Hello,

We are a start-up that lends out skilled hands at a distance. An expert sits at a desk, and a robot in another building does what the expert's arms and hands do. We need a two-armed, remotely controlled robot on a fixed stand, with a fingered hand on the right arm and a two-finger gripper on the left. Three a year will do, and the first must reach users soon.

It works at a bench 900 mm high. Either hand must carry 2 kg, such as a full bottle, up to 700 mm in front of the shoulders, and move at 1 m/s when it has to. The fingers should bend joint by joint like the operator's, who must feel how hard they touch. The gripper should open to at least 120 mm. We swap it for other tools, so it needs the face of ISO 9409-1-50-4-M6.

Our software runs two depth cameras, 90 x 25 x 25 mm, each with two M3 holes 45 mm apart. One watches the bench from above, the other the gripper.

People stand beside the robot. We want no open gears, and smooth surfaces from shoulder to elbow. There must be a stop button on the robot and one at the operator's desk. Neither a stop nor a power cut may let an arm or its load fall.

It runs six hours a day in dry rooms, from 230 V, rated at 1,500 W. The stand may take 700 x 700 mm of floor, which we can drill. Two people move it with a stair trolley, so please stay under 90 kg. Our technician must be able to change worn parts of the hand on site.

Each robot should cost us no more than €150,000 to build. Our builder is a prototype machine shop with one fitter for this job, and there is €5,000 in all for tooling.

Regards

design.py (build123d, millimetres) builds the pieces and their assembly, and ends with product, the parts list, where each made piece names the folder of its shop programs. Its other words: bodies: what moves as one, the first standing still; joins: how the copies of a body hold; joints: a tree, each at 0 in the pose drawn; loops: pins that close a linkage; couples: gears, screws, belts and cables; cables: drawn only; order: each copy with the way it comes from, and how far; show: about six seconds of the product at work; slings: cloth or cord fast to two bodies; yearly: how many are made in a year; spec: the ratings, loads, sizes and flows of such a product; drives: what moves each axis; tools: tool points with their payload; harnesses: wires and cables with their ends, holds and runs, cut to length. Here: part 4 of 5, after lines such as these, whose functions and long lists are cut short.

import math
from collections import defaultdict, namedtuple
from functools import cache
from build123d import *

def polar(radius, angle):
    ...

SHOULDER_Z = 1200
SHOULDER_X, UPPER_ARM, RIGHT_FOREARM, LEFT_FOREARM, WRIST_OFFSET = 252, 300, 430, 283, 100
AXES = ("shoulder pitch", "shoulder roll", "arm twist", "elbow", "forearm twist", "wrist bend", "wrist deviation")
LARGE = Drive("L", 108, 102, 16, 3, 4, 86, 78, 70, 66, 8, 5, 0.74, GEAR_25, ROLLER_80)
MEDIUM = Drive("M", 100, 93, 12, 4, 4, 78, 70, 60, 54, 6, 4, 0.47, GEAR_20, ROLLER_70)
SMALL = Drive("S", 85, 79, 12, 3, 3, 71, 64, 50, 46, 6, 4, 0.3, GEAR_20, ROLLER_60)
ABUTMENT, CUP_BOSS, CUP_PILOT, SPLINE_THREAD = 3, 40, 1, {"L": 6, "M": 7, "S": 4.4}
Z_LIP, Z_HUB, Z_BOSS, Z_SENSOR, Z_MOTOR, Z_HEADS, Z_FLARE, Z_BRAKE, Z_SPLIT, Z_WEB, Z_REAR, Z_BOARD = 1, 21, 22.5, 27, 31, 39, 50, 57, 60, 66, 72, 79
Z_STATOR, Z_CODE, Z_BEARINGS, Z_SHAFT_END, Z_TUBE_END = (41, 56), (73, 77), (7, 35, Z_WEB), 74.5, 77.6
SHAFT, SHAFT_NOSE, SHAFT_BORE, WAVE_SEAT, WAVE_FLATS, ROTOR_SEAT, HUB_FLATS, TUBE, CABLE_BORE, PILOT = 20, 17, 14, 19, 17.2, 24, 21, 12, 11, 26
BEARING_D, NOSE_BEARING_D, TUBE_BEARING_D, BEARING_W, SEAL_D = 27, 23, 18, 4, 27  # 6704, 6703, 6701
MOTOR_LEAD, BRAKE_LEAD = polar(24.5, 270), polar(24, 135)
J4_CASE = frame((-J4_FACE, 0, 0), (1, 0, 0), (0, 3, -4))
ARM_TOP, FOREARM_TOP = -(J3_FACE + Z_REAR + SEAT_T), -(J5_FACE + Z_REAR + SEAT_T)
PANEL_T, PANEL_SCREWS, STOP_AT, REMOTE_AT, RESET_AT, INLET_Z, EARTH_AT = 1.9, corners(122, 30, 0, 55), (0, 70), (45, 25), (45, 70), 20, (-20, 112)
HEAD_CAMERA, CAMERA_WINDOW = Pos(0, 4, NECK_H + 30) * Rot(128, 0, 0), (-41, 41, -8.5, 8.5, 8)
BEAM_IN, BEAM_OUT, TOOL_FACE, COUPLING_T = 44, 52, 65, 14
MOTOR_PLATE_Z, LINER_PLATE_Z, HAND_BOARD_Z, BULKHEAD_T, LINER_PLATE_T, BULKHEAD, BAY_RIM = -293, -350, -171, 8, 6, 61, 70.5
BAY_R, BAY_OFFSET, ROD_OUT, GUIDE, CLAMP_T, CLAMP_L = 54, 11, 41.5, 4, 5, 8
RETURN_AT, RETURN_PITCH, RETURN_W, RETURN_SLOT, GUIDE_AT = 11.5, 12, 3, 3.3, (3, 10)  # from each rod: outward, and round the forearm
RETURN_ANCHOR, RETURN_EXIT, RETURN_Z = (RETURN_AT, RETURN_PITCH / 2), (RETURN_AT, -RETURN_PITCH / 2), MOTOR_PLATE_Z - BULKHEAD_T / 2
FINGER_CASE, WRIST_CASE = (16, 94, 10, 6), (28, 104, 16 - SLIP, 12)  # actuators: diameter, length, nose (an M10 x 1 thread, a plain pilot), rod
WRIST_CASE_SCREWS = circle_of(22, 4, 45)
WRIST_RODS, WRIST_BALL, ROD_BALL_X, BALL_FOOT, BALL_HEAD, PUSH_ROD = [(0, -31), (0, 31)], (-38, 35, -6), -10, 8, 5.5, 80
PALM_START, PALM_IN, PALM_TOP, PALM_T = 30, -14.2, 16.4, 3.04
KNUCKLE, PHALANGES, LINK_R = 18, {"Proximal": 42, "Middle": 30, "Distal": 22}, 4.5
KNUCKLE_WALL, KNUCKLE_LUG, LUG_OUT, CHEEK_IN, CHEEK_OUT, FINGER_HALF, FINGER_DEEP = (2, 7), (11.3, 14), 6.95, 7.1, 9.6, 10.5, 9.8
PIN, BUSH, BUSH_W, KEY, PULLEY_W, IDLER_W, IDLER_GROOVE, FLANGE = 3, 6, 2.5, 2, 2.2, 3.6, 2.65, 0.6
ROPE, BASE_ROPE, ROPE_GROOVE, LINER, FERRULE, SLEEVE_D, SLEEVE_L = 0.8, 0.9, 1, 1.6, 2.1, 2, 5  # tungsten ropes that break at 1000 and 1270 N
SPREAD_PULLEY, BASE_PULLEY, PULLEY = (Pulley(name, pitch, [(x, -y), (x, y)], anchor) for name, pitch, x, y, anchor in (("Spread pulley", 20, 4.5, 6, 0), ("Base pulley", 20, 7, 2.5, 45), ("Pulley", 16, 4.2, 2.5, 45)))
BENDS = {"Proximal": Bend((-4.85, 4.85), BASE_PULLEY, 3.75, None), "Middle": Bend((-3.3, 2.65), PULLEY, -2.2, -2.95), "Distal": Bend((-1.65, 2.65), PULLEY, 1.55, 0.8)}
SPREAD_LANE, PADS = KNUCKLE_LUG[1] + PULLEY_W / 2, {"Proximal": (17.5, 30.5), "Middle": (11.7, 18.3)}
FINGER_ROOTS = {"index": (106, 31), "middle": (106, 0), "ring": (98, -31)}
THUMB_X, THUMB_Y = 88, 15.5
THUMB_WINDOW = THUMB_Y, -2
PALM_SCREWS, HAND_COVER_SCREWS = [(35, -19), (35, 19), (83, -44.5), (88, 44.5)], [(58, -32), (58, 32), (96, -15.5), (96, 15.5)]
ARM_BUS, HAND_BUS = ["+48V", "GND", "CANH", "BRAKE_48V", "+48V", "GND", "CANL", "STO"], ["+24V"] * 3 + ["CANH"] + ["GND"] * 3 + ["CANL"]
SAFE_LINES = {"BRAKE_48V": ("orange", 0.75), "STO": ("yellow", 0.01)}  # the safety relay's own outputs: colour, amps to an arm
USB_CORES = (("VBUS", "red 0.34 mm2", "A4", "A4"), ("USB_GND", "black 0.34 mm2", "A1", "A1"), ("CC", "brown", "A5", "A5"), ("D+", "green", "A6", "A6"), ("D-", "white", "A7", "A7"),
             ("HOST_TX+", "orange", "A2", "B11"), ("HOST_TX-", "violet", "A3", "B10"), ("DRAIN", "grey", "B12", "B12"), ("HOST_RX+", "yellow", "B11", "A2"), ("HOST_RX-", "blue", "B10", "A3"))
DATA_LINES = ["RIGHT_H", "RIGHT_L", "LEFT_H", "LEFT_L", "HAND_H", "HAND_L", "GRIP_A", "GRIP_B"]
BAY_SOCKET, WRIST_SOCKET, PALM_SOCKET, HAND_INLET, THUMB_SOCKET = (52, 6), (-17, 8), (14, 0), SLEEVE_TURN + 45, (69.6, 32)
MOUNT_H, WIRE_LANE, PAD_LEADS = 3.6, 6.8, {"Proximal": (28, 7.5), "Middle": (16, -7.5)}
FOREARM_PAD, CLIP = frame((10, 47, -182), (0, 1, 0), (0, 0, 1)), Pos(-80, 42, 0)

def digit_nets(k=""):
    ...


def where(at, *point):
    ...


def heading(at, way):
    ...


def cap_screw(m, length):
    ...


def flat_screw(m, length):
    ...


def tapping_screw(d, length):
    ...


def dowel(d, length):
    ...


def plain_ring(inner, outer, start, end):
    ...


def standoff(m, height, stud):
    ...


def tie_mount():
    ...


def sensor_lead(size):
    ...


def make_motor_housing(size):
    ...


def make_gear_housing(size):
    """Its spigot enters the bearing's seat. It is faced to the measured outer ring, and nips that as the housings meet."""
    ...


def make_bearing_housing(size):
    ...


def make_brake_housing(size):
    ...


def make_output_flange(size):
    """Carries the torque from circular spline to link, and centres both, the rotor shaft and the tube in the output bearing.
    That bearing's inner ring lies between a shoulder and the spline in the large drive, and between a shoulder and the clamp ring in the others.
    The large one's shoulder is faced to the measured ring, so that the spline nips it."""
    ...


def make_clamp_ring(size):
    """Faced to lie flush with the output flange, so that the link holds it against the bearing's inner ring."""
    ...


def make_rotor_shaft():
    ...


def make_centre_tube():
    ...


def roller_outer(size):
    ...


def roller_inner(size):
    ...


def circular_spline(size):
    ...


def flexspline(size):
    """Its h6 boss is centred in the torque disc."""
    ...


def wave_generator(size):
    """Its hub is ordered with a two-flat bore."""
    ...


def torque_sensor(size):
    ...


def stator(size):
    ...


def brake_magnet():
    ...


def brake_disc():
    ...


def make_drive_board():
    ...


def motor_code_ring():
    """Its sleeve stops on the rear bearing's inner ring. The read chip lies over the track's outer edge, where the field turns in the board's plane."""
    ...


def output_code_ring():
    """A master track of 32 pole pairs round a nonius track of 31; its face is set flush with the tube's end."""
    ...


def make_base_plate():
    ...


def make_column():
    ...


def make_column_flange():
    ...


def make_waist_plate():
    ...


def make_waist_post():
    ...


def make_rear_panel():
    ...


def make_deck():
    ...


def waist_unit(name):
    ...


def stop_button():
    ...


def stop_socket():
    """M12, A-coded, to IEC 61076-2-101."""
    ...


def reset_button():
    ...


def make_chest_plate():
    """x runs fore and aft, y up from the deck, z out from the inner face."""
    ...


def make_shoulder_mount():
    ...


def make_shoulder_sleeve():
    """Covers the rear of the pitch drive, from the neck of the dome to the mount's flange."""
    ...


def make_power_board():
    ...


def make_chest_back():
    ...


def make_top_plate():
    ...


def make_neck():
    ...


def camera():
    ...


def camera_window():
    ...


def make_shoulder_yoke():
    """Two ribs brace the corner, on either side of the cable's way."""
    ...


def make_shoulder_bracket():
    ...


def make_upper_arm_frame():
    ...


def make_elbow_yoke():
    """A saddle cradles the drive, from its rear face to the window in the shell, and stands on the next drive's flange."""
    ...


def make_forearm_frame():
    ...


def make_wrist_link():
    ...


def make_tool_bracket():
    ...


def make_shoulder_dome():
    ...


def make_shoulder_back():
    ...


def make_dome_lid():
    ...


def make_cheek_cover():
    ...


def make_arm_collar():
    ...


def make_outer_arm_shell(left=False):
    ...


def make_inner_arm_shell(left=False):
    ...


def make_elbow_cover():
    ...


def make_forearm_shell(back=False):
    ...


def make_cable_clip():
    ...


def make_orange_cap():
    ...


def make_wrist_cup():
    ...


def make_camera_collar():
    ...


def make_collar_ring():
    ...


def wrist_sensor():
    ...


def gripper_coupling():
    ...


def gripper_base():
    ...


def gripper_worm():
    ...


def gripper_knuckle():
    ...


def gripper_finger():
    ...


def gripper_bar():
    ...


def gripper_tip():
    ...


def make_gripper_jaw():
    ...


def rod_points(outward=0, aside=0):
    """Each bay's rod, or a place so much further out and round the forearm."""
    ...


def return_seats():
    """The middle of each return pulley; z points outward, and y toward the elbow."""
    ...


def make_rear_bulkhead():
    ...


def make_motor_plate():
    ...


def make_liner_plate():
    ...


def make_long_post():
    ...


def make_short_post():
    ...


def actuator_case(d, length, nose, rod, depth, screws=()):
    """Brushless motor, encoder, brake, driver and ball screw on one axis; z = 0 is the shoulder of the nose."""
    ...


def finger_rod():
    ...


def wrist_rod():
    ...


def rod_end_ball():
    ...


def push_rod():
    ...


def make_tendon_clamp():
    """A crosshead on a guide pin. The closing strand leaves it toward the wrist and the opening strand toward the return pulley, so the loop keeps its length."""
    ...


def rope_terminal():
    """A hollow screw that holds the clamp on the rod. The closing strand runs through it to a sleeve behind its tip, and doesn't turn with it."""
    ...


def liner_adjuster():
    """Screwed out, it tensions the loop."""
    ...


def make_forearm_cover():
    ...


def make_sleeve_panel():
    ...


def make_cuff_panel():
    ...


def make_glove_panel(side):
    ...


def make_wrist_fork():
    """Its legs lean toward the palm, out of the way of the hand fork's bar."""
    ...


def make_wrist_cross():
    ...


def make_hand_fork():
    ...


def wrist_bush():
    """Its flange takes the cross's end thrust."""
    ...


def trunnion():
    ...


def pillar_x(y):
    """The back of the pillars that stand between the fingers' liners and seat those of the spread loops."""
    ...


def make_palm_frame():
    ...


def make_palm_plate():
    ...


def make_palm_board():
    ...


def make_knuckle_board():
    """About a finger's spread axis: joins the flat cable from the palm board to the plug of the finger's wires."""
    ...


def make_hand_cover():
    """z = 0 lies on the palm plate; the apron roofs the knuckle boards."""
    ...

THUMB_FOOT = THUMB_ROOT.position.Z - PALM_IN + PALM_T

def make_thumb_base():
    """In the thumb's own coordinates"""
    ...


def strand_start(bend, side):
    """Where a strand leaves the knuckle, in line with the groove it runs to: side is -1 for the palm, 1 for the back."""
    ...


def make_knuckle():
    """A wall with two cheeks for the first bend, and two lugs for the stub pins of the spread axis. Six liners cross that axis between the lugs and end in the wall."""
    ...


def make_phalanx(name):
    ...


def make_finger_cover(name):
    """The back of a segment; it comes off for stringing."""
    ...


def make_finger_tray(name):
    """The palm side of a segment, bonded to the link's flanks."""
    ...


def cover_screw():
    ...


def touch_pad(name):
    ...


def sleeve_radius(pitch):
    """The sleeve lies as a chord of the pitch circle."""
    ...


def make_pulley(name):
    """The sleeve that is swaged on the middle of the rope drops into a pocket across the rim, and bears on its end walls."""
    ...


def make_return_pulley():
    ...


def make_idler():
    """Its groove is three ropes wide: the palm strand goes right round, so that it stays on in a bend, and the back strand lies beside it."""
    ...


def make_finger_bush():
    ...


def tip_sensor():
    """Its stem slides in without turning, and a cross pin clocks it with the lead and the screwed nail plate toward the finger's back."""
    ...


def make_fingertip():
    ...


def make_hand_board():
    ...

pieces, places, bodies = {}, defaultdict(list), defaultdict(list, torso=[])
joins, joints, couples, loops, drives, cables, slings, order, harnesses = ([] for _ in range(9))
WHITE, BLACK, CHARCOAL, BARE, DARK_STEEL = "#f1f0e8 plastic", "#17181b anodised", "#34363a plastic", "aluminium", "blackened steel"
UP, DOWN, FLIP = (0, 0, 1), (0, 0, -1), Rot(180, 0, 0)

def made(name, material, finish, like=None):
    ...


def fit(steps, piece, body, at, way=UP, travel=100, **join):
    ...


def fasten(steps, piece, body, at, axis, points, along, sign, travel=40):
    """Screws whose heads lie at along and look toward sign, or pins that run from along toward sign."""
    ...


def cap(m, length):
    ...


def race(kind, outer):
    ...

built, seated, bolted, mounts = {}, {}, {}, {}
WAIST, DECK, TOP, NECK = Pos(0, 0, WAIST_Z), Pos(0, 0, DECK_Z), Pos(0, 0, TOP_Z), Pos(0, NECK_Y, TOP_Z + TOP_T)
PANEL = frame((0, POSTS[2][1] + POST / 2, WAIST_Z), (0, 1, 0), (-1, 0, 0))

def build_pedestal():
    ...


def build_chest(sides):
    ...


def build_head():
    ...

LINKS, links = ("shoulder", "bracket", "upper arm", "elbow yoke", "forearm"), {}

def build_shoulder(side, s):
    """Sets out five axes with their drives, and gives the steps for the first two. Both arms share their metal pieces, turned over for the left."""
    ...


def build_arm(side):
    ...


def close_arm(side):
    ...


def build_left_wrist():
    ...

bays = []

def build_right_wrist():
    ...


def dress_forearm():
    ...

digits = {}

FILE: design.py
def lay_tendon(number, palm, root, chain):
    """One loop of rope: from the rod's end to its sleeve in a joint's drive pulley, and back round the return pulley to the clamp.
    Both liners stand in the liner plate and keep their length, whatever the stroke."""
    slide, (f5, cross, _), joint, thumb = bays[number][1], links["right"][4:], len(chain) - 1, chain[0][0].startswith("thumb")
    forearm, rod, bay, hand, base = ("right forearm", f5), (slide, f5), ("right forearm", f5 * Pos(0, 0, -RIGHT_FOREARM)), ("right hand", palm), ("right hand", root)
    bend, reaches, rod_end = list(BENDS.values())[joint - 1], (KNUCKLE, *PHALANGES.values()), MOTOR_PLATE_Z - ROD_OUT
    pulley, onward = bend.pulley if joint else SPREAD_PULLEY, (1, 0, 0)
    radius, sheave_seat = pulley.pitch / 2, ("right forearm", f5 * return_seats()[number])

    def via(link, point, way):
        return [link[0], where(link[1], *point), heading(link[1], way)]

    def bow(line, body, goal, *pulls):
        """Leads a liner on to goal in one even curve, drawn aside toward pulls."""
        (_, start, leaving), (_, finish, arriving) = line[-1], goal
        handle = 0.36 * (finish - start).length
        curve = Edge.make_bezier(start, start + leaving * handle, *pulls, finish - arriving * handle, finish)
        line += [[body, curve @ share, curve % share] for share in (0.25, 0.5, 0.75)] + [goal]
    for side, (x, y) in ((-1, rod_points()[number]), (1, rod_points(*RETURN_EXIT)[number])):
        (u, v), flank = polar(5 + side * LINER / 2, math.degrees(math.atan2(y, x))), math.copysign(1, y)
        lane, height = strand_start(bend, side) if joint else (-side * radius, SPREAD_LANE)
        liner = [via(forearm, (x, y, LINER_PLATE_Z - LINER_PLATE_T - out), DOWN) for out in (0, 3)]
        detour = [] if abs(y) < 41 else [where(bay[1], -52, flank * 26, 48)] if x < -24 else [where(bay[1], 62 - x / 3, flank * 24, 36)]  # round the push rod, or the fork's leg
        bow(liner, bay[0], via(("right wrist cross", cross), (u, v, 0), DOWN), *detour)
        liner.append(via(hand, (PALM_START + 5, -v, 1.5 - u), onward))
        if thumb:
            if height < 0:
                bow(liner, hand[0], via(hand, (THUMB_X, THUMB_WINDOW[0] - lane / 2, THUMB_WINDOW[1]), (5, 0, -3)))
            bow(liner, hand[0], via(base, (THUMB_FOOT + 3, lane if side < 0 else lane / 2, height) if joint else (THUMB_FOOT - PALM_T, lane, height), onward))
            liner += [via(base, (THUMB_FOOT + 3, lane, height), onward)] * (not joint)
        elif joint:
            bow(liner, hand[0], via(base, (-8, lane, height), onward))
        else:
            pillar = pillar_x((palm.inverse() * root).position.Y + lane) - (palm.inverse() * root).position.X
            bow(liner, hand[0], via(base, (pillar - 1, lane, height), onward))
            liner.append(via(base, (pillar + 2.5, lane, height), onward))
        liner += [via(chain[0], (sum(KNUCKLE_WALL) / 2, lane, height), onward)] * bool(joint)
        if side < 0:
            rope = [via(rod, (x, y, rod_end - CLAMP_T + 10 + SLEEVE_L), DOWN), *liner]
        else:
            rope = [via(rod, (*rod_points(*RETURN_ANCHOR)[number], rod_end - CLAMP_L), UP),
                    *[via(sheave_seat, polar(RETURN_PITCH / 2, angle), polar(1, angle + 90)) for angle in (0, 60, 120, 180)], *liner]
        for n in range(1, joint):
            turn = ((-90, 0), (-10, 0), (70, 0), (180, 1), (270, 1)) if side < 0 else ((92, 0), (88, 1))
            for angle, beyond in turn:
                along, up = polar(radius, angle)
                rope.append(via(chain[n - 1 + beyond], (along + reaches[n - 1] * (1 - beyond), lane + (side < 0) * (angle + 90) / 360 * IDLER_GROOVE / 3, up), (side * up, 0, -side * along)))
        (ahead, aside), (round_x, round_y) = polar(sleeve_radius(pulley.pitch), pulley.anchor), polar(radius, -50)
        if joint:
            near_x, near_y = polar(radius, pulley.anchor + side * 25)
            rope += [via(chain[-2], (reaches[joint - 1], bend.lane, height), onward), *[via(chain[-2], (reaches[joint - 1] + round_x, bend.lane, round_y), (-round_y, 0, round_x))] * (side < 0),
                     *[via(chain[-1], (near_x, bend.lane, near_y), (side * near_y, 0, -side * near_x))] * (side > 0), via(chain[-1], (ahead, bend.lane, aside), (side * aside, 0, -side * ahead))]
        else:
            rope += [via(base, (0, lane, height), onward), via(base, (round_x, side * round_y, height), (-round_y, side * round_x, 0)), via(chain[0], (ahead, aside, height), (0, side, 0))]
        # The liner is a steel coil lined with PTFE-filled PEEK, which bears 90 MPa; its ferrules are not drawn
        cables.extend([{"d": BASE_ROPE if pulley is BASE_PULLEY else ROPE, "finish": "steel", "through": rope}, {"d": LINER, "finish": DARK_STEEL, "through": liner}])


def close_hand():
    back = links["right"][6] * Pos(0, 0, PALM_TOP + PALM_T)
    fit(order, made("Hand cover", "resin", CHARCOAL), "right hand", back)
    fasten(order, cap(2.5, 6), "right hand", back, "Z", HAND_COVER_SCREWS, 3, 1)


# Wiring: the cut list gives each harness's free lengths, from hold to hold

CUT_LIST = {
    "Motor leads": (25,), "Brake leads": (14.6,), "Torque lead L": (75,), "Torque lead M": (75,), "Torque lead S": (70,),
    "Mains cord": (890, 505), "Bonding lead": (40,), "Operator's stop lead": (815, 600), "Stop loop": (35, 75, 85, 60),
    "Relay feed": (135,), "Computer feed": (125,), "Switched 48 V": (240,), "Converter leads": (125,), "Braking resistor leads": (235,),
    "Data lines": (140,), "Head camera cable": (365, 235), "Hand bundle": (150, 575, 380, 635, 52, 47), "Left arm lead": (170, 355, 600, 335, 270),
    "Tool lead": (130, 105, 420, 280, 230), "Tendon actuator lead": (22,), "Wrist actuator lead": (31,), "Palm lead": (205, 140),
    "Reset loop": (50, 80, 120), "Safety outputs": (130,), "Index flat cable": (29,), "Middle flat cable": (29,), "Ring flat cable": (20,),
    "Index sensor leads": (65, 54, 19, 46, 24), "Middle sensor leads": (65, 58, 19, 44, 24), "Ring sensor leads": (65, 55, 19, 48, 24),
    "Thumb sensor leads": (141, 56, 19, 47, 24), "Bus to the right shoulder": (140,), "Bus to shoulder roll": (132, 65), "Bus to arm twist": (137, 55, 125),
    "Bus to elbow": (175, 155), "Bus to forearm twist": (40, 142), "Bus to the left shoulder": (175,), "Bus to wrist bend": (165, 38),
    "Bus to wrist deviation": (137, 47), "Bus to the wrist sensor": (127, 75),
}


# Rails, and the cables that reach each load
#   Mains 200-240 V, 8 A    cord to the fused inlet of the enclosed supply, which earths its case; a lead bonds that to the waist plate
#   48 V standing, 31 A     supply to computer (1.3 A) and safety relay; the stop button, the operator's stop and the resistor's thermal switch hold the relay in
#   Reset, signal contact   after any stop the relay stays out until the reset button is pressed and let go while the computer is ready; its signal contact tells the computer
#   Safety outputs, 48 V    from the standing rail, past the power board to every drive, and never fed by a braking motor: one is the brake coils' only supply (1.25 A),
#                           the other, STO, enables the gate drivers in hardware. A stop opens both with the contactors: the bridges go dead and the brakes close
#   48 V switched, 30 A     relay to power board: 12 A fuses for each arm and the converter; a chopper feeds the braking resistor, 400 W at 52 V
#   Arm buses, 48 V + CAN   two wires a pole and both safety outputs, from board to board through each drive's centre tube; the last right drive and the left wrist sensor end the CAN
#   In each drive           motor (three leads, 9 A peak) from the bridge, brake (0.1 A) from its switch, torque disc to its input; both angle sensors are on the board
#   24 V switched, 20 A     converter to power board; a 15 A fuse and the right arm's outer bundle, with CAN, to the hand board: 16 tendon and 2 wrist actuators, palm board, 13 A in all
#   3.3 V                   palm board to fingertip sensors and touch pads: by flat cable to each finger's knuckle board, and on by fine wires with a plug
#   Gripper 24 V, 2 A fuse  with RS-485, and the wrist camera's USB 3, in the outer lead of the left arm; the coupling's spring contacts feed the gripper; the head camera has its own USB cable
# The controller slows the axes together so that an arm draws 520 W at most, and the robot 1350 W

def end(on, by, at, point, out, row=None, **more):
    return {"on": on, "by": by, "at": where(at, *point), "out": heading(at, out), **({"row": heading(at, row)} if row else {}), **more}


def socket(board, ref, **more):
    return {"board": board, "ref": ref, **more}


def bus_socket(side, axis, ref, **more):
    """The wires to J1 are threaded through the centre tube with bare contacts, and get their housing afterwards."""
    return socket(built[side, axis].board, ref, out=heading(built[side, axis].at, (1, 0, 0)), fitted_in_place=ref == "J1", **more)


def stuck(by, on, at, point, along, **more):
    return {"by": by, "on": on, "at": where(at, *point), "along": heading(at, along), **more}


def tie(on, at, bundle, **more):
    return {"tie": on, "at": where(at, 0, 0, MOUNT_H + bundle / 2), "along": heading(at, (1, 0, 0)), **more}


def path(at, *points):
    return [where(at, *p) for p in points]


def harness(name, after, ends, holds, runs, wires=(), cables=()):
    """runs: ends, holds and points in turn, with the run's cover last if it has one. The free lengths come from the cut list."""
    lengths, laid = iter(CUT_LIST.get(name) or CUT_LIST.get(name.split(", ")[0], ())), []
    for run in runs:
        words, via = run[-1] if isinstance(run[-1], dict) else {}, []
        items = run[:-1] if words else run
        for item in items[:-1]:
            via += [item, next(lengths, 0)] if isinstance(item, str) else [item]
        laid.append({"via": via + items[-1:], **words})
    harnesses.append({"name": name, **({"after": after} if after else {}), "ends": ends, "holds": holds, "runs": laid, "wires": list(wires), "cables": list(cables)})


def pin_to_pin(*wires, ends="ab"):
    return [[net, f"{ends[0]}.{k}", f"{ends[1]}.{k}", size, amps] for k, (net, size, amps) in enumerate(wires, 1)]


def bus(power, data, amps, nets=ARM_BUS, bank=None, jacket="PTFE"):
    """The wires of a pole share its current. bank: what the nets are called on the power board."""
    def wire(net):
        if net in SAFE_LINES:
            return net, f"AWG{data} {jacket} {SAFE_LINES[net][0]}", SAFE_LINES[net][1]
        size, colour, load = (data, {"CANH": "white", "CANL": "blue"}[net], 0.05) if "CAN" in net else (power, "black" if net == "GND" else "red", round(amps / nets.count("GND"), 2))
        return f"{outlet_net(bank, net)}>{net}" if bank and net != "GND" else net, f"AWG{size} {jacket} {colour}", load
    return pin_to_pin(*map(wire, nets))


def outlet_net(bank, net):
    return net if net in ("GND", *SAFE_LINES) else f"{bank}_{net.removeprefix('+').removeprefix('CAN')}"


def lead_nets(rail):
    return [rail, "GND", "CANH", "CANL"]


WORLD, TWISTED = Location(), {"cover": "twisted"}
X, Y = (1, 0, 0), (0, 1, 0)


def wire_drive(side, axis):
    _, size, at, board, windings, brake, sensor = built[side, axis]
    name, under = f"{side} {AXES[axis]}", heading(at, DOWN)
    harness(f"Motor leads, {name}", board, {"a": end(windings, "lead", at, (*MOTOR_LEAD, Z_STATOR[1]), UP, X, pitch=1.4), "b": socket(board, "J3", out=under)}, {}, [["a", "b"]],
            pin_to_pin(*((phase, f"AWG20 PTFE {colour}", round(size.torque / 0.12, 1)) for phase, colour in zip("UVW", ("red", "white", "black")))))
    harness(f"Brake leads, {name}", board, {"a": end(brake, "lead", at, (*BRAKE_LEAD, Z_WEB), UP, (1, 1, 0), pitch=1.4), "b": socket(board, "J4", out=under)}, {},
            [["a", *path(at, (*(1.02 * v for v in BRAKE_LEAD), Z_CODE[0])), "b"]],
            pin_to_pin(("BRAKE_48V", "AWG26 PTFE orange", 0.1), ("BRAKE", "AWG26 PTFE blue", 0.1)))
    x, y = sensor_lead(size)[0]
    harness(f"Torque lead {size.size}, {name}", seated[side, axis], {"a": end(sensor, "lead", at, (x, y, Z_MOTOR), UP, X, pitch=0.7), "b": socket(board, "J5", fitted_in_place=True)}, {},
            [["a", *path(at, (x, y, Z_BOARD), (x - 5, y + 1, Z_BOARD + 5)), "b"]],
            pin_to_pin(*((net, f"AWG30 PTFE {colour}", 0.01) for net, colour in zip(("+3V3", "GND", "TORQUE", "TORQUE_REF"), ("red", "black", "green", "white")))))


def wire_arm(side):
    (f1, f2, f3, f4, f5, f6, f7), back = links[side], 1 if side == "right" else -1

    def link(axis, laid, refs, holds, run, amps, **last):
        ends = {"a": bus_socket(side, axis - 1, refs[0], **({"after": bolted[side, 1]} if axis == 2 else {})), "b": bus_socket(side, axis, refs[1], **last)}
        harness(f"Bus to {AXES[axis]}, {side}", laid, ends, holds, [["a", *run, "b", TWISTED]], bus(20, 26, amps))

    def tube(axis, *depths):
        return path(built[side, axis].at, *((0, 0, z) for z in depths))

    def mount(name, **more):
        return tie(*mounts[side, name], 4.2, **more)
    s, bank = -back, side.upper()
    harness(f"Bus to the {side} shoulder", "@chest", {"a": socket("Power board-1", "J2" if s < 0 else "J3", keyed="labelled " + side), "b": bus_socket(side, 0, "J2", after=seated[side, 0])}, {},
            [["a", *path(Pos(0, 0, SHOULDER_Z), *([(-25, 16, 26)] if s < 0 else [(-8, -12, 16), (22, 0, 0)]), (s * 55, 30, 6), (s * 84, 39, 0)), "b", TWISTED]],
            bus(20, 26, 12, bank=bank))
    link(1, seated[side, 1], ("J1", "J2"), {"t": mount("yoke", after=bolted[side, 0])}, [*tube(0, 70, 0), *path(f1, (60, -4, 0)), "t", *path(f1, (53, -44, 0), (44, -52, 0))], 12)
    link(2, bolted[side, 2], ("J1", "J1"), {"t": mount("bracket", after=bolted[side, 1]), "u": mount("foot")},
         [*tube(1, 70, 0), *path(f2, (0, 44, -5)), "t", *path(f2, (0, 44, -52), (0, 34, -60)), "u", *path(f2, (0, 5, -68)), *tube(2, 5, 70)], 12)
    link(3, bolted[side, 3], ("J2", "J1"), {"t": mount("arm")},
         [*path(f3, (40, 2 * back, -172), (20, 12 * back, -198), (-16, 0, -208), (-44, 0, -210), (-51, 0, -224)), "t", *path(f3, (-49, 0, -292)), *tube(3, 0, 70)], 7.7)
    link(4, seated[side, 3], ("J2", "J1"), {"t": mount("elbow")},
         [*path(f4 * J4_CASE, (39, 0, 83), (43, 0, 76), (43, 1, 70)), "t", *path(f4, (8, 18, -49), (2, 6, -54)), *tube(4, -6, 15, 45, 76)], 4.7)
    if side == "right":
        return
    link(5, seated[side, 5], ("J2", "J2"), {"t": mount("frame")},
         [*path(f5, (-38, 0, -165), (-15, 0, -187), (26, 0, -199), (50, 0, -200), (59, 0, -212)), "t"], 3.2)
    link(6, seated[side, 5], ("J1", "J2"), {"t": stuck("tape", "Wrist link-1", f6, (-30.9, 4.1, -40), (0, 11, -32), after=bolted[side, 5])},
         [*tube(5, 78, 55, 0), *path(f6, (-31, 0, -8), (-31.5, 0, -24)), "t", *path(f6, (-31, 9, -56))], 1.7, after=seated[side, 6])
    harness("Bus to the wrist sensor", seated[side, 6], {"a": bus_socket(side, 6, "J1"), "b": end("Wrist sensor-1", "lead", f7, (0, -37.5, -BEAM_OUT - 2), (0, -1, 0), X, pitch=1.5, after=bolted[side, 6])},
            {"t": stuck("tape", "Tool bracket-1", f7, (0, -82.5, -30), DOWN, after=bolted[side, 6])},
            [["a", *tube(6, 78, 55, 0), *path(f7, (0, -83, -8)), "t", *path(f7, (0, -84, -49), (0, -78, -54)), "b", TWISTED]],
            [[net, f"a.{ARM_BUS.index(net) + 1}", *rest] for net, _, *rest in bus(20, 26, 0.1, lead_nets("+48V"))])


def wire_waist():
    def across_waist(name, a, b, points, wires, after=DECK_SCREW, **cover):
        harness(name, after, {"a": a, "b": b}, {}, [["a", *path(WAIST, *points), "b", *[cover] * bool(cover)]], wires)

    def power(net, size, amps):
        return pin_to_pin((net, f"{size} silicone red", amps), ("GND", f"{size} silicone black", amps))
    supply, relay, board, last, out, back = "Supply-1", "Safety relay-1", "Power board-1", "Earth stud-1", (-1, 0, 0), (0, -1, 0)
    remote, loop = PANEL * Pos(*REMOTE_AT, PANEL_T), ("STOP_1", "OPERATOR_1", "STOP_2", "S22")
    harness("Mains cord", last, {"wall": {"by": "open", "at": (-140, 450, 4), "out": back}, "in": end(supply, "C13", WAIST, (-90, 141.5, INLET_Z), Y, X)}, {"t": tie(*mounts["mains"], 7)},
            [["wall", *path(WORLD, (-140, 340, 22), (-140, 270, 50), (-142, 150, 190), (-144, 104, 520)), "t", *path(WORLD, (-126, 101, 745), (-148, 125, 830), (-125, 235, 940), (-95, 240, 1015)), "in"]],
            cables=[{"kind": "3x1.0 cable", "d": 7, "from": "wall", "to": "in",
                     "cores": [[net, str(k), str(k), colour, amps] for k, (net, colour, amps) in enumerate((("L", "brown", 8), ("N", "blue", 8), ("PE", "green-yellow", 0)), 1)]}])
    across_waist("Bonding lead", end(supply, "ferrule", WAIST, (-70, 100, 10), X, Y), end("Earth stud-1", "ring M4", WAIST, (*EARTH_AT, 0.5), (-5, -1, 0), UP), [], pin_to_pin(("PE", "1.5 mm2 green-yellow", 0)), last)
    harness("Operator's stop lead", last, {"desk": {"by": "open", "at": (-105, 450, 3), "out": back}, "in": end("Stop socket-1", "M12 4", remote, (0, 0, 12), UP, X)}, {"t": tie(*mounts["stop"], 5)},
            [["desk", *path(WORLD, (-105, 340, 22), (-105, 260, 45), (-110, 120, 170), (-112, 66, 430)), "t", *path(WORLD, (-112, 64, 690), (-112, 120, 830), (-70, 225, 940), (-48, 238, 1015)), "in"]],
            cables=[{"kind": "4x0.34 cable", "d": 5, "from": "desk", "to": "in", "cores": [[net, str(k), str(k), colour, 0.05] for k, (net, colour) in enumerate(zip(loop, ("brown", "white", "blue", "black")), 1)]}])
    across_waist("Relay feed", end(supply, "ferrule", WAIST, (-70, 42, 55), X, Y, pitch=8), end(relay, "ferrule", WAIST, (-20.5, 5, 45), X, back, pitch=8),
                 [(-10, 42, 52), (16, 24, 48)], power("48V_STANDING", "AWG10", 30), last)
    across_waist("Computer feed", end(supply, "ferrule", WAIST, (-70, 72, 72), X, Y, pitch=8), end("Computer-1", "pluggable 5.08 2", WAIST, (61, 52, 55), out, Y),
                 [(-10, 66, 60)], power("48V_STANDING", "AWG14", 1.3), last)
    harness("Stop loop", last,
            {"relay": end(relay, "ferrule", WAIST, (-43, 20, 22), Y, X, pitch=4.5), "button": end("Stop button-1", "ferrule", WAIST, (0, 99.9, 70), back, X, pitch=4.5),
             "socket": end("Stop socket-1", "lead", remote, (0, 0, -12), DOWN, X, pitch=2), "heat": end("Shunt-1", "lead", WAIST, (8, 60, 18), out, Y, pitch=3)},
            {"y": {"at": where(WAIST, -40, 58, 24), "along": Y}}, [["relay", "y"], ["y", "socket"], ["y", *path(WAIST, (-32, 72, 34), (-12, 72, 52)), "button"], ["y", *path(WAIST, (-28, 70, 20)), "heat"]],
            [[net, a, b, "AWG22 yellow", 0.05] for net, a, b in (("S11", "relay.1", "button.1"), (loop[0], "button.2", "socket.1"), (loop[1], "socket.2", "heat.1"), ("S12", "heat.2", "relay.2"),
                                                                 ("S21", "relay.3", "button.3"), (loop[2], "button.4", "socket.3"), (loop[3], "socket.4", "relay.4"))])
    harness("Reset loop", last,
            {"relay": end(relay, "ferrule", WAIST, (-43, 10, 70), UP, X, pitch=4.5), "button": end("Reset button-1", "solder", PANEL * Pos(*RESET_AT, PANEL_T), (0, 0, -25), DOWN, X, pitch=5),
             "computer": end("Computer-1", "JST XH 4", WAIST, (61, 51, 82), out, Y)},
            {"y": {"at": where(WAIST, -43, 42, 90), "along": Y}}, [["relay", *path(WAIST, (-43, 20, 94)), "y"], ["y", "button"], ["y", *path(WAIST, (-28, 60, 88), (5, 53, 84)), "computer"]],
            [[net, a, b, "AWG22 blue", 0.05] for net, a, b in (("S33", "relay.1", "computer.1"), ("READY", "computer.2", "button.1"), ("S34", "button.2", "relay.2"),
                                                               ("STOPPED", "relay.3", "computer.3"), ("STOPPED_RETURN", "relay.4", "computer.4"))])
    across_waist("Safety outputs", end(relay, "ferrule", WAIST, (-30, -10, 70), UP, X, pitch=4.5), socket(board, "J9"), [(-18, -2, 96), (10, 24, 112), (4, 26, 148)],
                 pin_to_pin(*((net, f"AWG22 {colour}", 2 * amps) for net, (colour, amps) in SAFE_LINES.items())))
    across_waist("Switched 48 V", end(relay, "ferrule", WAIST, (-20.5, -22, 55), X, Y, pitch=8), socket(board, "J1"), [(12, -22, 72), (2, -30, 120), (-22, -52, 200), (-16, -48, 238)],
                 pin_to_pin(("GND", "AWG12 silicone black", 30), ("+48V", "AWG12 silicone red", 30)))
    across_waist("Converter leads", end("Converter-1", "ferrule", WAIST, (8, -44, 72), UP, X, pitch=5), socket(board, "J4"), [(2, -42, 120), (-12, -42, 170)],
                 pin_to_pin(("FEED_48V", "AWG16 silicone red", 7.5), ("+24V", "AWG16 silicone orange", 14), ("GND", "AWG16 silicone black", 7.5), ("GND", "AWG16 silicone black", 14)))
    across_waist("Braking resistor leads", end("Shunt-1", "solder", WAIST, (38, 78, 26), UP, X, pitch=6), socket(board, "J5"), [(30, 74, 74), (0, 56, 120), (-10, 44, 205)],
                 pin_to_pin(("SHUNT", "AWG18 silicone white", 7.7), ("+48V", "AWG18 silicone red", 7.7)))
    across_waist("Data lines", end("Computer-1", "JST GH 8", WAIST, (61, 30, 80), out, Y), socket(board, "J6"), [(20, 34, 92), (2, 38, 150)],
                 pin_to_pin(*((net, f"AWG26 PTFE {('white', 'blue')[k % 2]}", 0.05) for k, net in enumerate(DATA_LINES))), **TWISTED)
    harness("Head camera cable", None, {"a": end("Computer-1", "USB-C", WAIST, (61, 10, 62), out, Y, after=DECK_SCREW), "b": end("Camera-2", "USB-C", NECK * HEAD_CAMERA, (-45, 0, 9), out, Y)},
            {"t": tie(*mounts["head"], 4)},
            [["a", *path(WAIST, (2, 16, 90), (-22, 24, 200), (-18, 48, 285), (-45, 62, 312)), "t", *path(WORLD, (-132, 42, 1322), (-122, 5, 1375), (-104, -30, 1425)), "b"]],
            cables=[{"kind": "USB cable black", "d": 4, "from": "a", "to": "b", "amps": 0.7}])


def wire_outside():
    """The hand's bundle and the gripper's lead hang in loops outside the arms."""
    f2, f5 = links["right"][1], links["right"][4]
    inlet, clip = f5 * Rot(0, 0, HAND_INLET), f2 * CLIP
    harness("Hand bundle", None, {"a": socket("Power board-1", "J7", after=DECK_SCREW), "b": socket("Hand board-1", "J20", after="Hand board-1")},
            {"top": tie(*mounts["hand"], 8), "clip": {"by": "Cable clip-1", "at": clip.position, "along": heading(clip, DOWN)}, "arm": tie(*mounts["right", "shell"], 7),
             "entry": stuck("tape", built["right", 4].sensor, inlet, (54.2, 0, -100), DOWN, after="Hand board-1"), "inside": tie(*mounts["bulkhead"], 8, after="Hand board-1")},
            [["a", *path(WORLD, (-12, 28, 1285), (-30, 24, 1318)), "top",
              *path(WORLD, (-68, -73, 1322), (-55, -108, 1293), (-65, -116, 1264), (-97, -114, 1246), (-135, -107, 1243), (-182, -63, 1260), (-205, 10, 1272), (-260, 62, 1262), (-312, 84, 1245)), "clip",
              *path(WORLD, (-402, 23, 1199), (-452, 15, 1193), (-480, -3, 1165), (-464, -25, 1129), (-436, -60, 1106)), "arm",
              *path(WORLD, (-478, -158, 1018), (-470, -184, 971), (-447, -219, 911), (-416, -250, 860), (-383, -285, 839), (-384, -322, 872), (-421, -296, 930), (-415, -232, 968), (-385, -222, 984)), "entry",
              *path(inlet, (58, 0, -120)), "inside", *path(inlet, (60, 0, -166)), "b", {"cover": "dark grey sleeve"}]],
            bus(20, 22, 13, HAND_BUS, "HAND", "silicone"))

    f5, f6, f7 = links["left"][4:]
    plug, way = Vector(337, -413, 1117), Vector(28, -5, -35).normalized()

    def pair(gripper, camera):
        """The in-line plugs have an insert made for USB 3, and each pair of that cable has its own screen."""
        grip = [(net, colour, str(k), str(k)) for k, (net, colour) in enumerate({"GRIP_24V": "red", "GND": "black", "GRIP_A": "white", "GRIP_B": "brown"}.items(), 1)]
        return [{"kind": kind, "d": d, "from": start, "to": "plug",
                 "cores": [[net, pins[camera == "camera"], str(k), colour, amps if colour.startswith(("red", "black")) else 0.05] for k, (net, colour, *pins) in enumerate(cores, first)]}
                for kind, d, start, first, amps, cores in (("4x0.14 screened robot cable", 3, gripper, 1, 1, grip), ("10x0.08 USB 3 robot cable", 4.2, camera, 5, 0.7, USB_CORES))]
    harness("Left arm lead", None,
            {"board": socket("Power board-1", "J8", after=DECK_SCREW), "usb": end("Computer-1", "USB-C", WAIST, (61, -6, 85), (-1, 0, 0), Y, after=DECK_SCREW),
             "plug": {"by": "push-pull 14", "at": plug, "out": way, "mates": "Tool lead.plug", "body": "left elbow yoke"}},
            {"top": tie(*mounts["tool"], 6), "cheek": tie(*mounts["left", "cheek"], 6), "arm": tie(*mounts["left", "shell"], 6)},
            [["board", *path(WORLD, (-12, 4, 1272), (0, 22, 1300), (35, 28, 1314)), "top"], ["usb", *path(WAIST, (4, -6, 115), (-8, 30, 220), (2, 38, 290), (35, 33, 310)), "top"],
             ["top", *path(WORLD, (125, 30, 1322), (180, 22, 1300), (196, 45, 1255), (205, 75, 1190), (220, 45, 1140)), "cheek", *path(WORLD, (310, -10, 1110), (330, -110, 1100)), "arm",
              *path(WORLD, (335, -285, 1090), (385, -335, 1075), (392, -395, 1065)), "plug"]], cables=pair("board", "usb"))
    harness("Tool lead", None,
            {"gripper": end("Gripper coupling-1", "lead", f7, (-37.5, 0, -72), (-1, 0, 0)), "camera": end("Camera-1", "USB-C", f7, (-45, -74, -69), (-1, 0, 0), UP, exit=heading(f7, Y)),
             "plug": {"by": "push-pull 14", "at": plug, "out": -way, "mates": "Left arm lead.plug", "body": "left elbow yoke"}},
            {"neck": {"tie": "Gripper base-1", "at": where(f7, -41.2, 0, -97), "along": heading(f7, Y)},
             "cup": tie(*mounts["left", "cup"], 6), "forearm": tie(*mounts["left", "forearm"], 6)},
            [["gripper", *path(f7, (-62, -6, -78), (-70, -30, -92), (-50, -38, -98)), "neck"], ["camera", *path(f7, (-54, -40, -78), (-45, -20, -94)), "neck"],
             ["neck", *path(f7, (-40, 45, -96)), *path(f6, (-75, 135, -80), (-30, 125, -150), (-2, 58, -135)), "cup", *path(f6, (30, 66, -62), (88, 52, -30)), *path(f5, (98, 40, -255), (72, 66, -232), (30, 60, -212)), "forearm",
              *path(WORLD, (240, -388, 1265), (275, -398, 1198)), "plug"]], cables=pair("gripper", "camera"))


def wire_hand():
    f5, cross, palm = links["right"][4:]
    hub, deck = "Hand board-1", palm * Pos(0, 0, PALM_TOP + PALM_T)
    for k, (bay, _, seat, case, *_) in enumerate(bays, 1):
        harness(f"Tendon actuator lead, {k}", "@actuator pack", {"a": socket(hub, f"J{k}", keyed="each lead reaches only its own socket"), "b": end(case, "lead", seat, (0, 0, -FINGER_CASE[1]), DOWN, polar(1, 90 - bay[0]), pitch=0.9)}, {},
                [["a", "b"]], bus(26, 28, 0.75, lead_nets(f"TENDON{k}_24V")))
    for k, side in enumerate((-1, 1), 1):
        harness(f"Wrist actuator lead, {k}", "@actuator pack",
                {"a": socket(hub, f"J{16 + k}", keyed="each lead reaches only its own socket"), "b": end(f"Wrist actuator-{k}", "lead", f5, (0, side * (WRIST_RODS[1][1] - WRIST_CASE[0] / 2), MOTOR_PLATE_Z + WRIST_CASE[1] - 14), (0, -side, 0), X, pitch=1.2)}, {},
                [["a", "b"]], bus(22, 26, 2.5, lead_nets(f"WRIST{k}_24V")))
    harness("Palm lead", "Push rod-2", {"a": socket(hub, "J19", after="Hand board-1"), "b": socket("Palm board-1", "J5")}, {"t": tie(*mounts["fork"], 2)},
            [["a", *path(f5, (8, 0, -260), (-4, 0, -305), (-22, 0, -340), (-20, 0, -353)), "t", *path(f5, (-10, 0, -400)), *path(cross, (-8.5, 0, 0)), *path(palm, (34, 0, 9), (50, 0, 18)), "b", TWISTED]],
            bus(28, 28, 0.1, lead_nets("PALM_24V>+24V")))
    for k, (digit, chain) in enumerate(digits.items(), 1):
        (_, proximal), (_, middle), (_, distal) = chain[1:]
        nets, colours = digit_nets(k), ("red", "blue", "white", "violet", "white", "pink", "white", "pink")
        ends = {"board": socket("Palm board-1", f"J{k}", fitted_in_place=True), "tip": end(f"Fingertip sensor-{k}", "lead", distal, (16, 0, 5.5), (-1, 0, 0), Y, pitch=0.6),
                **{name: end(f"{name} pad-{k}", "solder", at, (*PAD_LEADS[name], -FINGER_DEEP), UP, Y, pitch=0.6, after=f"{name} pad-{k}") for name, at in (("Proximal", proximal), ("Middle", middle))}}
        if digit == "thumb":
            runs = [["board", *path(palm, (76, 46, 24.7), (82, 50, 10), (84, 46, -22)), *path(proximal, (-8, -14, 7), (-3, 2, 13), (6, WIRE_LANE, 8)), "g"]]
        else:
            (x, y), junction = FINGER_ROOTS[digit], f"Knuckle board-{k}"
            harness(f"{digit.title()} flat cable", "Palm board-1", {"a": socket("Palm board-1", f"J{k}"), "b": socket(junction, "J1", keyed="the cable is the same either way round")}, {}, [["a", *path(deck, ((x + 82) / 2, y, (x - 80) / 2)), "b"]],
                    cables=[{"kind": "FFC 8-way 0.5 pitch orange", "from": "a", "to": "b",
                             "cores": [[a if a == b else f"{a}>{b}", str(n), str(9 - n), "orange", 0.02] for n, (a, b) in enumerate(zip(nets, digit_nets()), 1)]}])
            ends["board"] = socket(junction, "J2", fitted_in_place=True)
            runs = [["board", *path(proximal, (-4, -4, 19), (-4, 5, 13), (6, WIRE_LANE, 8)), "g"]]
        runs.append(["g", *path(proximal, (34, WIRE_LANE, 6.5), (40, WIRE_LANE, 11.5), (43, 0, 16)), *path(middle, (2, -WIRE_LANE, 11.5), (6, -WIRE_LANE, 6.5)), "h"])
        runs.append(["h", *path(middle, (*PAD_LEADS["Middle"], 2)), "Middle"])
        runs.append(["h", *path(middle, (22, 2 - WIRE_LANE, 6.5), (30, 0, 10)), *path(distal, (8, 2 - WIRE_LANE, 6.5)), "tip"])
        runs.append(["g", *path(proximal, (*PAD_LEADS["Proximal"], 2)), "Proximal"])
        targets = [f"{name}.{n + 1}" for name, count in (("tip", 4), ("Proximal", 2), ("Middle", 2)) for n in range(count)]
        holds = {key: stuck("glue", f"{name} link-{k}", at, (x, y, 5.6), X, after=f"{name} link-{k}") for key, name, at, x, y in (("g", "Proximal", proximal, 17, WIRE_LANE), ("h", "Middle", middle, 11, -WIRE_LANE))}
        harness(f"{digit.title()} sensor leads", "Palm board-1", ends, holds, runs,
                [[net, f"board.{n}", to, f"AWG32 PTFE {colour}", 0.02] for n, (net, to, colour) in enumerate(zip(nets if digit == "thumb" else digit_nets(), targets, colours), 1)])


build_pedestal()
DECK_SCREW = build_chest({"right": build_shoulder("right", -1), "left": build_shoulder("left", 1)})
build_arm("right")
build_right_wrist()
close_hand()
dress_forearm()
close_arm("right")
build_arm("left")
build_left_wrist()
close_arm("left")
build_head()
for drive in built:
    wire_drive(*drive)
wire_arm("right")
wire_arm("left")
wire_waist()
wire_outside()
wire_hand()

if __name__ == "__main__":
    assembly = Compound(children=[
        *[at * make_column() for at in places["Column"]],  # Column
        *[at * make_column_flange() for at in places["Column flange"]],  # Column flange
        *[at * make_base_plate() for at in places["Base plate"]],  # Base plate
        *[at * flat_screw(10, 20) for at in places["Flat screw M10x20"]],  # Flat screw M10x20
        *[at * tie_mount() for at in places["Tie mount"]],  # Tie mount
        *[at * make_waist_plate() for at in places["Waist plate"]],  # Waist plate
        *[at * make_waist_post() for at in places["Waist post"]],  # Waist post
        *[at * cap_screw(6, 20) for at in places["Cap screw M6x20"]],  # Cap screw M6x20
        *[at * waist_unit("Supply") for at in places["Supply"]],  # Supply
        *[at * cap_screw(4, 10) for at in places["Cap screw M4x10"]],  # Cap screw M4x10
        *[at * waist_unit("Safety relay") for at in places["Safety relay"]],  # Safety relay
        *[at * waist_unit("Converter") for at in places["Converter"]],  # Converter
        *[at * waist_unit("Computer") for at in places["Computer"]],  # Computer
        *[at * waist_unit("Shunt") for at in places["Shunt"]],  # Shunt
        *[at * make_rear_panel() for at in places["Rear panel"]],  # Rear panel
        *[at * stop_button() for at in places["Stop button"]],  # Stop button
        *[at * plain_ring(22, 29, -5, 0) for at in places["Stop button nut"]],  # Stop button nut
        *[at * stop_socket() for at in places["Stop socket"]],  # Stop socket
        *[at * plain_ring(16, 22, -5, 0) for at in places["Stop socket nut"]],  # Stop socket nut
        *[at * reset_button() for at in places["Reset button"]],  # Reset button
        *[at * plain_ring(16, 22, -5, 0) for at in places["Reset button nut"]],  # Reset button nut
        *[at * plain_ring(4.3, 8, 0, 0.5) for at in places["Toothed washer"]],  # Toothed washer
        *[at * cap_screw(4, 8) for at in places["Earth stud"]],  # Earth stud
        *[at * make_motor_housing(LARGE) for at in places["Motor housing L"]],  # Motor housing L
        *[at * stator(LARGE) for at in places["Stator L"]],  # Stator L
        *[at * race("Shaft", outer=True) for at in places["Shaft bearing outer"]],  # Shaft bearing outer
        *[at * race("Shaft", outer=False) for at in places["Shaft bearing inner"]],  # Shaft bearing inner
        *[at * make_rotor_shaft() for at in places["Rotor shaft"]],  # Rotor shaft
        *[at * plain_ring(ROTOR_SEAT, 0.6 * LARGE.motor, Z_STATOR[0] + 2, Z_STATOR[1] - 2) for at in places["Rotor L"]],  # Rotor L
        *[at * brake_magnet() for at in places["Brake magnet L"]],  # Brake magnet L
        *[at * brake_magnet() for at in places["Brake magnet M"]],  # Brake magnet M
        *[at * brake_magnet() for at in places["Brake magnet S"]],  # Brake magnet S
        *[at * brake_disc() for at in places["Brake disc L"]],  # Brake disc L
        *[at * brake_disc() for at in places["Brake disc M"]],  # Brake disc M
        *[at * brake_disc() for at in places["Brake disc S"]],  # Brake disc S
        *[at * plain_ring(24, 26.6, Z_WEB + BEARING_W, Z_WEB + BEARING_W + 0.5) for at in places["Preload washer"]],  # Preload washer

        *[at * make_brake_housing(LARGE) for at in places["Brake housing L"]],  # Brake housing L
        *[at * standoff(2.5, Z_BOARD - Z_REAR, 10) for at in places["Board standoff"]],  # Board standoff
        *[at * motor_code_ring() for at in places["Motor code ring"]],  # Motor code ring
        *[at * torque_sensor(LARGE) for at in places["Torque sensor L"]],  # Torque sensor L
        *[at * plain_ring(WAVE_SEAT, SEAL_D, Z_SENSOR + CUP_PILOT, Z_MOTOR + CUP_PILOT) for at in places["Shaft seal"]],  # Shaft seal
        *[at * flexspline(LARGE) for at in places["Flexspline L"]],  # Flexspline L
        *[at * wave_generator(LARGE) for at in places["Wave generator L"]],  # Wave generator L
        *[at * circular_spline(LARGE) for at in places["Circular spline L"]],  # Circular spline L
        *[at * cap_screw(3, 8) for at in places["Cap screw M3x8"]],  # Cap screw M3x8
        *[at * make_gear_housing(LARGE) for at in places["Gear housing L"]],  # Gear housing L
        *[at * make_bearing_housing(LARGE) for at in places["Bearing housing L"]],  # Bearing housing L
        *[at * make_output_flange(LARGE) for at in places["Output flange L"]],  # Output flange L
        *[at * make_centre_tube() for at in places["Centre tube"]],  # Centre tube
        *[at * roller_outer(LARGE) for at in places["Roller outer L"]],  # Roller outer L
        *[at * roller_inner(LARGE) for at in places["Roller inner L"]],  # Roller inner L
        *[at * cap_screw(4, 35) for at in places["Cap screw M4x35"]],  # Cap screw M4x35
        *[at * dowel(3, 8) for at in places["Pin 3x8"]],  # Pin 3x8
        *[at * output_code_ring() for at in places["Output code ring"]],  # Output code ring
        *[at * cap_screw(2.5, 16) for at in places["Cap screw M2.5x16"]],  # Cap screw M2.5x16
        *[at * race("Nose", outer=True) for at in places["Nose bearing outer"]],  # Nose bearing outer
        *[at * race("Nose", outer=False) for at in places["Nose bearing inner"]],  # Nose bearing inner
        *[at * race("Tube", outer=True) for at in places["Tube bearing outer"]],  # Tube bearing outer
        *[at * race("Tube", outer=False) for at in places["Tube bearing inner"]],  # Tube bearing inner
        *[at * make_drive_board() for at in places["Drive board"]],  # Drive board
        *[at * cap_screw(2.5, 5) for at in places["Cap screw M2.5x5"]],  # Cap screw M2.5x5
        *[at * make_motor_housing(MEDIUM) for at in places["Motor housing M"]],  # Motor housing M
        *[at * stator(MEDIUM) for at in places["Stator M"]],  # Stator M
        *[at * plain_ring(ROTOR_SEAT, 0.6 * MEDIUM.motor, Z_STATOR[0] + 2, Z_STATOR[1] - 2) for at in places["Rotor M"]],  # Rotor M
        *[at * make_brake_housing(MEDIUM) for at in places["Brake housing M"]],  # Brake housing M
        *[at * torque_sensor(MEDIUM) for at in places["Torque sensor M"]],  # Torque sensor M
        *[at * flexspline(MEDIUM) for at in places["Flexspline M"]],  # Flexspline M
        *[at * wave_generator(MEDIUM) for at in places["Wave generator M"]],  # Wave generator M
        *[at * circular_spline(MEDIUM) for at in places["Circular spline M"]],  # Circular spline M
        *[at * make_gear_housing(MEDIUM) for at in places["Gear housing M"]],  # Gear housing M
        *[at * make_bearing_housing(MEDIUM) for at in places["Bearing housing M"]],  # Bearing housing M
        *[at * make_clamp_ring(MEDIUM) for at in places["Clamp ring M"]],  # Clamp ring M
        *[at * make_output_flange(MEDIUM) for at in places["Output flange M"]],  # Output flange M
        *[at * roller_outer(MEDIUM) for at in places["Roller outer M"]],  # Roller outer M
        *[at * roller_inner(MEDIUM) for at in places["Roller inner M"]],  # Roller inner M
        *[at * make_shoulder_mount() for at in places["Shoulder mount"]],  # Shoulder mount
        *[at * make_shoulder_sleeve() for at in places["Shoulder sleeve"]],  # Shoulder sleeve
        *[at * cap_screw(4, 30) for at in places["Cap screw M4x30"]],  # Cap screw M4x30
        *[at * make_chest_plate() for at in places["Chest plate"]],  # Chest plate
        *[at * cap_screw(5, 20) for at in places["Cap screw M5x20"]],  # Cap screw M5x20
        *[at * make_shoulder_yoke() for at in places["Shoulder yoke"]],  # Shoulder yoke
        *[at * make_shoulder_dome() for at in places["Shoulder dome"]],  # Shoulder dome
        *[at * make_shoulder_back() for at in places["Shoulder back"]],  # Shoulder back
        *[at * make_deck() for at in places["Deck"]],  # Deck
        *[at * standoff(3, 8, 6) for at in places["Tall standoff"]],  # Tall standoff
        *[at * make_power_board() for at in places["Power board"]],  # Power board
        *[at * cap_screw(3, 6) for at in places["Cap screw M3x6"]],  # Cap screw M3x6
        *[at * cap_screw(6, 30) for at in places["Cap screw M6x30"]],  # Cap screw M6x30
        *[at * make_upper_arm_frame() for at in places["Upper arm frame"]],  # Upper arm frame
        *[at * make_shoulder_bracket() for at in places["Shoulder bracket"]],  # Shoulder bracket
        *[at * make_arm_collar() for at in places["Arm collar"]],  # Arm collar
        *[at * cap_screw(4, 20) for at in places["Cap screw M4x20"]],  # Cap screw M4x20
        *[at * make_rear_bulkhead() for at in places["Rear bulkhead"]],  # Rear bulkhead
        *[at * make_long_post() for at in places["Long post"]],  # Long post
        *[at * flat_screw(5, 16) for at in places["Flat screw M5x16"]],  # Flat screw M5x16
        *[at * standoff(3, FOREARM_TOP - HAND_BOARD_Z, 6) for at in places["Long standoff"]],  # Long standoff
        *[at * make_hand_board() for at in places["Hand board"]],  # Hand board
        *[at * make_elbow_yoke() for at in places["Elbow yoke"]],  # Elbow yoke
        *[at * cap_screw(4, 16) for at in places["Cap screw M4x16"]],  # Cap screw M4x16
        *[at * make_motor_plate() for at in places["Motor plate"]],  # Motor plate
        *[at * dowel(GUIDE, 60) for at in places["Pin 4x60"]],  # Pin 4x60
        *[at * actuator_case(*FINGER_CASE, 54) for at in places["Finger actuator"]],  # Finger actuator
        *[at * finger_rod() for at in places["Finger actuator rod"]],  # Finger actuator rod
        *[at * make_tendon_clamp() for at in places["Tendon clamp"]],  # Tendon clamp
        *[at * rope_terminal() for at in places["Rope terminal"]],  # Rope terminal
        *[at * plain_ring(ROPE_GROOVE, SLEEVE_D, -SLEEVE_L / 2, SLEEVE_L / 2) for at in places["Rope sleeve"]],  # Rope sleeve
        *[at * make_return_pulley() for at in places["Return pulley"]],  # Return pulley
        *[at * make_pulley("Pulley") for at in places["Pulley"]],  # Pulley
        *[at * actuator_case(*WRIST_CASE, 100, tuple(WRIST_CASE_SCREWS)) for at in places["Wrist actuator"]],  # Wrist actuator
        *[at * wrist_rod() for at in places["Wrist actuator rod"]],  # Wrist actuator rod
        *[at * make_short_post() for at in places["Short post"]],  # Short post
        *[at * make_liner_plate() for at in places["Liner plate"]],  # Liner plate
        *[at * liner_adjuster() for at in places["Liner adjuster"]],  # Liner adjuster
        *[at * make_wrist_fork() for at in places["Wrist fork"]],  # Wrist fork
        *[at * cap_screw(5, 16) for at in places["Cap screw M5x16"]],  # Cap screw M5x16
        *[at * flat_screw(5, 70) for at in places["Flat screw M5x70"]],  # Flat screw M5x70
        *[at * make_wrist_cross() for at in places["Wrist cross"]],  # Wrist cross
        *[at * wrist_bush() for at in places["Wrist bush"]],  # Wrist bush
        *[at * cap_screw(3, 16) for at in places["Cap screw M3x16"]],  # Cap screw M3x16
        *[at * trunnion() for at in places["Trunnion"]],  # Trunnion
        *[at * make_palm_frame() for at in places["Palm frame"]],  # Palm frame
        *[at * make_hand_fork() for at in places["Hand fork"]],  # Hand fork
        *[at * cap_screw(3, 12) for at in places["Cap screw M3x12"]],  # Cap screw M3x12
        *[at * make_thumb_base() for at in places["Thumb base"]],  # Thumb base
        *[at * cap_screw(2.5, 8) for at in places["Cap screw M2.5x8"]],  # Cap screw M2.5x8
        *[at * make_palm_plate() for at in places["Palm plate"]],  # Palm plate
        *[at * make_knuckle() for at in places["Knuckle"]],  # Knuckle
        *[at * dowel(KEY, 4) for at in places["Pin 2x4"]],  # Pin 2x4
        *[at * make_phalanx("Proximal") for at in places["Proximal link"]],  # Proximal link
        *[at * make_pulley("Base pulley") for at in places["Base pulley"]],  # Base pulley
        *[at * make_pulley("Spread pulley") for at in places["Spread pulley"]],  # Spread pulley
        *[at * make_idler() for at in places["Idler"]],  # Idler
        *[at * make_finger_cover("Proximal") for at in places["Proximal cover"]],  # Proximal cover
        *[at * make_finger_tray("Proximal") for at in places["Proximal tray"]],  # Proximal tray
        *[at * touch_pad("Proximal") for at in places["Proximal pad"]],  # Proximal pad
        *[at * make_finger_bush() for at in places["Finger bush"]],  # Finger bush
        *[at * dowel(3, 20) for at in places["Pin 3x20"]],  # Pin 3x20
        *[at * make_phalanx("Middle") for at in places["Middle link"]],  # Middle link
        *[at * make_finger_cover("Middle") for at in places["Middle cover"]],  # Middle cover
        *[at * make_finger_tray("Middle") for at in places["Middle tray"]],  # Middle tray
        *[at * touch_pad("Middle") for at in places["Middle pad"]],  # Middle pad
        *[at * plain_ring(3.05, 6, -1, 1) for at in places["Pulley spacer"]],  # Pulley spacer
        *[at * make_phalanx("Distal") for at in places["Distal link"]],  # Distal link
        *[at * make_finger_cover("Distal") for at in places["Distal cover"]],  # Distal cover
        *[at * make_finger_tray("Distal") for at in places["Distal tray"]],  # Distal tray
        *[at * tip_sensor() for at in places["Fingertip sensor"]],  # Fingertip sensor
        *[at * make_fingertip() for at in places["Fingertip"]],  # Fingertip
        *[at * dowel(KEY, 8) for at in places["Pin 2x8"]],  # Pin 2x8
        *[at * cover_screw() for at in places["Cover screw"]],  # Cover screw
        *[at * make_knuckle_board() for at in places["Knuckle board"]],  # Knuckle board
        *[at * dowel(PIN, 6) for at in places["Pin 3x6"]],  # Pin 3x6
        *[at * plain_ring(2.7, 5, 0, 2) for at in places["Board spacer"]],  # Board spacer
        *[at * make_palm_board() for at in places["Palm board"]],  # Palm board
        *[at * cap_screw(2.5, 6) for at in places["Cap screw M2.5x6"]],  # Cap screw M2.5x6
        *[at * push_rod() for at in places["Push rod"]],  # Push rod
        *[at * rod_end_ball() for at in places["Rod end ball"]],  # Rod end ball
        *[at * make_hand_cover() for at in places["Hand cover"]],  # Hand cover
        *[at * make_forearm_cover() for at in places["Forearm cover"]],  # Forearm cover
        *[at * flat_screw(3, 20) for at in places["Flat screw M3x20"]],  # Flat screw M3x20
        *[at * flat_screw(3, 10) for at in places["Flat screw M3x10"]],  # Flat screw M3x10
        *[at * make_sleeve_panel() for at in places["Sleeve panel"]],  # Sleeve panel
        *[at * make_cuff_panel() for at in places["Cuff panel"]],  # Cuff panel
        *[at * make_glove_panel(1) for at in places["Palm glove panel"]],  # Palm glove panel
        *[at * make_glove_panel(-1) for at in places["Back glove panel"]],  # Back glove panel
        *[at * make_dome_lid() for at in places["Dome lid"]],  # Dome lid
        *[at * tapping_screw(2.2, 9.5) for at in places["Tapping screw 2.2x9.5"]],  # Tapping screw 2.2x9.5
        *[at * make_cheek_cover() for at in places["Cheek cover"]],  # Cheek cover
        *[at * make_cable_clip() for at in places["Cable clip"]],  # Cable clip
        *[at * make_inner_arm_shell() for at in places["Right inner arm shell"]],  # Right inner arm shell
        *[at * cap_screw(3, 10) for at in places["Cap screw M3x10"]],  # Cap screw M3x10
        *[at * make_outer_arm_shell() for at in places["Right outer arm shell"]],  # Right outer arm shell
        *[at * make_elbow_cover() for at in places["Elbow cover"]],  # Elbow cover
        *[at * make_forearm_frame() for at in places["Forearm frame"]],  # Forearm frame
        *[at * make_motor_housing(SMALL) for at in places["Motor housing S"]],  # Motor housing S
        *[at * stator(SMALL) for at in places["Stator S"]],  # Stator S
        *[at * plain_ring(ROTOR_SEAT, 0.6 * SMALL.motor, Z_STATOR[0] + 2, Z_STATOR[1] - 2) for at in places["Rotor S"]],  # Rotor S
        *[at * make_brake_housing(SMALL) for at in places["Brake housing S"]],  # Brake housing S
        *[at * torque_sensor(SMALL) for at in places["Torque sensor S"]],  # Torque sensor S
        *[at * make_gear_housing(SMALL) for at in places["Gear housing S"]],  # Gear housing S
        *[at * make_bearing_housing(SMALL) for at in places["Bearing housing S"]],  # Bearing housing S
        *[at * make_clamp_ring(SMALL) for at in places["Clamp ring S"]],  # Clamp ring S
        *[at * make_output_flange(SMALL) for at in places["Output flange S"]],  # Output flange S
        *[at * roller_outer(SMALL) for at in places["Roller outer S"]],  # Roller outer S
        *[at * roller_inner(SMALL) for at in places["Roller inner S"]],  # Roller inner S
        *[at * cap_screw(3, 35) for at in places["Cap screw M3x35"]],  # Cap screw M3x35
        *[at * cap_screw(3, 30) for at in places["Cap screw M3x30"]],  # Cap screw M3x30
        *[at * make_forearm_shell() for at in places["Front forearm shell"]],  # Front forearm shell
        *[at * make_forearm_shell(back=True) for at in places["Back forearm shell"]],  # Back forearm shell
        *[at * make_wrist_link() for at in places["Wrist link"]],  # Wrist link
        *[at * make_wrist_cup() for at in places["Wrist cup"]],  # Wrist cup
        *[at * make_orange_cap() for at in places["Orange cap"]],  # Orange cap
        *[at * make_tool_bracket() for at in places["Tool bracket"]],  # Tool bracket
        *[at * wrist_sensor() for at in places["Wrist sensor"]],  # Wrist sensor
        *[at * make_camera_collar() for at in places["Camera collar"]],  # Camera collar
        *[at * make_collar_ring() for at in places["Collar ring"]],  # Collar ring
        *[at * tapping_screw(2.9, 13) for at in places["Collar screw"]],  # Collar screw
        *[at * tapping_screw(2.9, 13) for at in places["Tapping screw 2.9x13"]],  # Tapping screw 2.9x13
        *[at * camera() for at in places["Camera"]],  # Camera
        *[at * camera_window() for at in places["Camera window"]],  # Camera window
        *[at * cap_screw(3, 20) for at in places["Cap screw M3x20"]],  # Cap screw M3x20
        *[at * gripper_coupling() for at in places["Gripper coupling"]],  # Gripper coupling
        *[at * cap_screw(6, 16) for at in places["Cap screw M6x16"]],  # Cap screw M6x16
        *[at * gripper_base() for at in places["Gripper base"]],  # Gripper base
        *[at * gripper_worm() for at in places["Gripper worm"]],  # Gripper worm
        *[at * dowel(4, 3.5) for at in places["Gripper lens"]],  # Gripper lens
        *[at * gripper_knuckle() for at in places["Gripper knuckle"]],  # Gripper knuckle
        *[at * gripper_finger() for at in places["Gripper finger"]],  # Gripper finger
        *[at * gripper_bar() for at in places["Gripper bar"]],  # Gripper bar
        *[at * gripper_tip() for at in places["Gripper tip"]],  # Gripper tip
        *[at * cap_screw(5, 35) for at in places["Cap screw M5x35"]],  # Cap screw M5x35
        *[at * make_gripper_jaw() for at in places["Gripper jaw"]],  # Gripper jaw
        *[at * make_inner_arm_shell(left=True) for at in places["Left inner arm shell"]],  # Left inner arm shell
        *[at * make_outer_arm_shell(left=True) for at in places["Left outer arm shell"]],  # Left outer arm shell
        *[at * make_chest_back() for at in places["Chest back"]],  # Chest back
        *[at * make_top_plate() for at in places["Top plate"]],  # Top plate
        *[at * make_neck() for at in places["Neck"]],  # Neck
        *[at * cap_screw(4, 12) for at in places["Cap screw M4x12"]],  # Cap screw M4x12
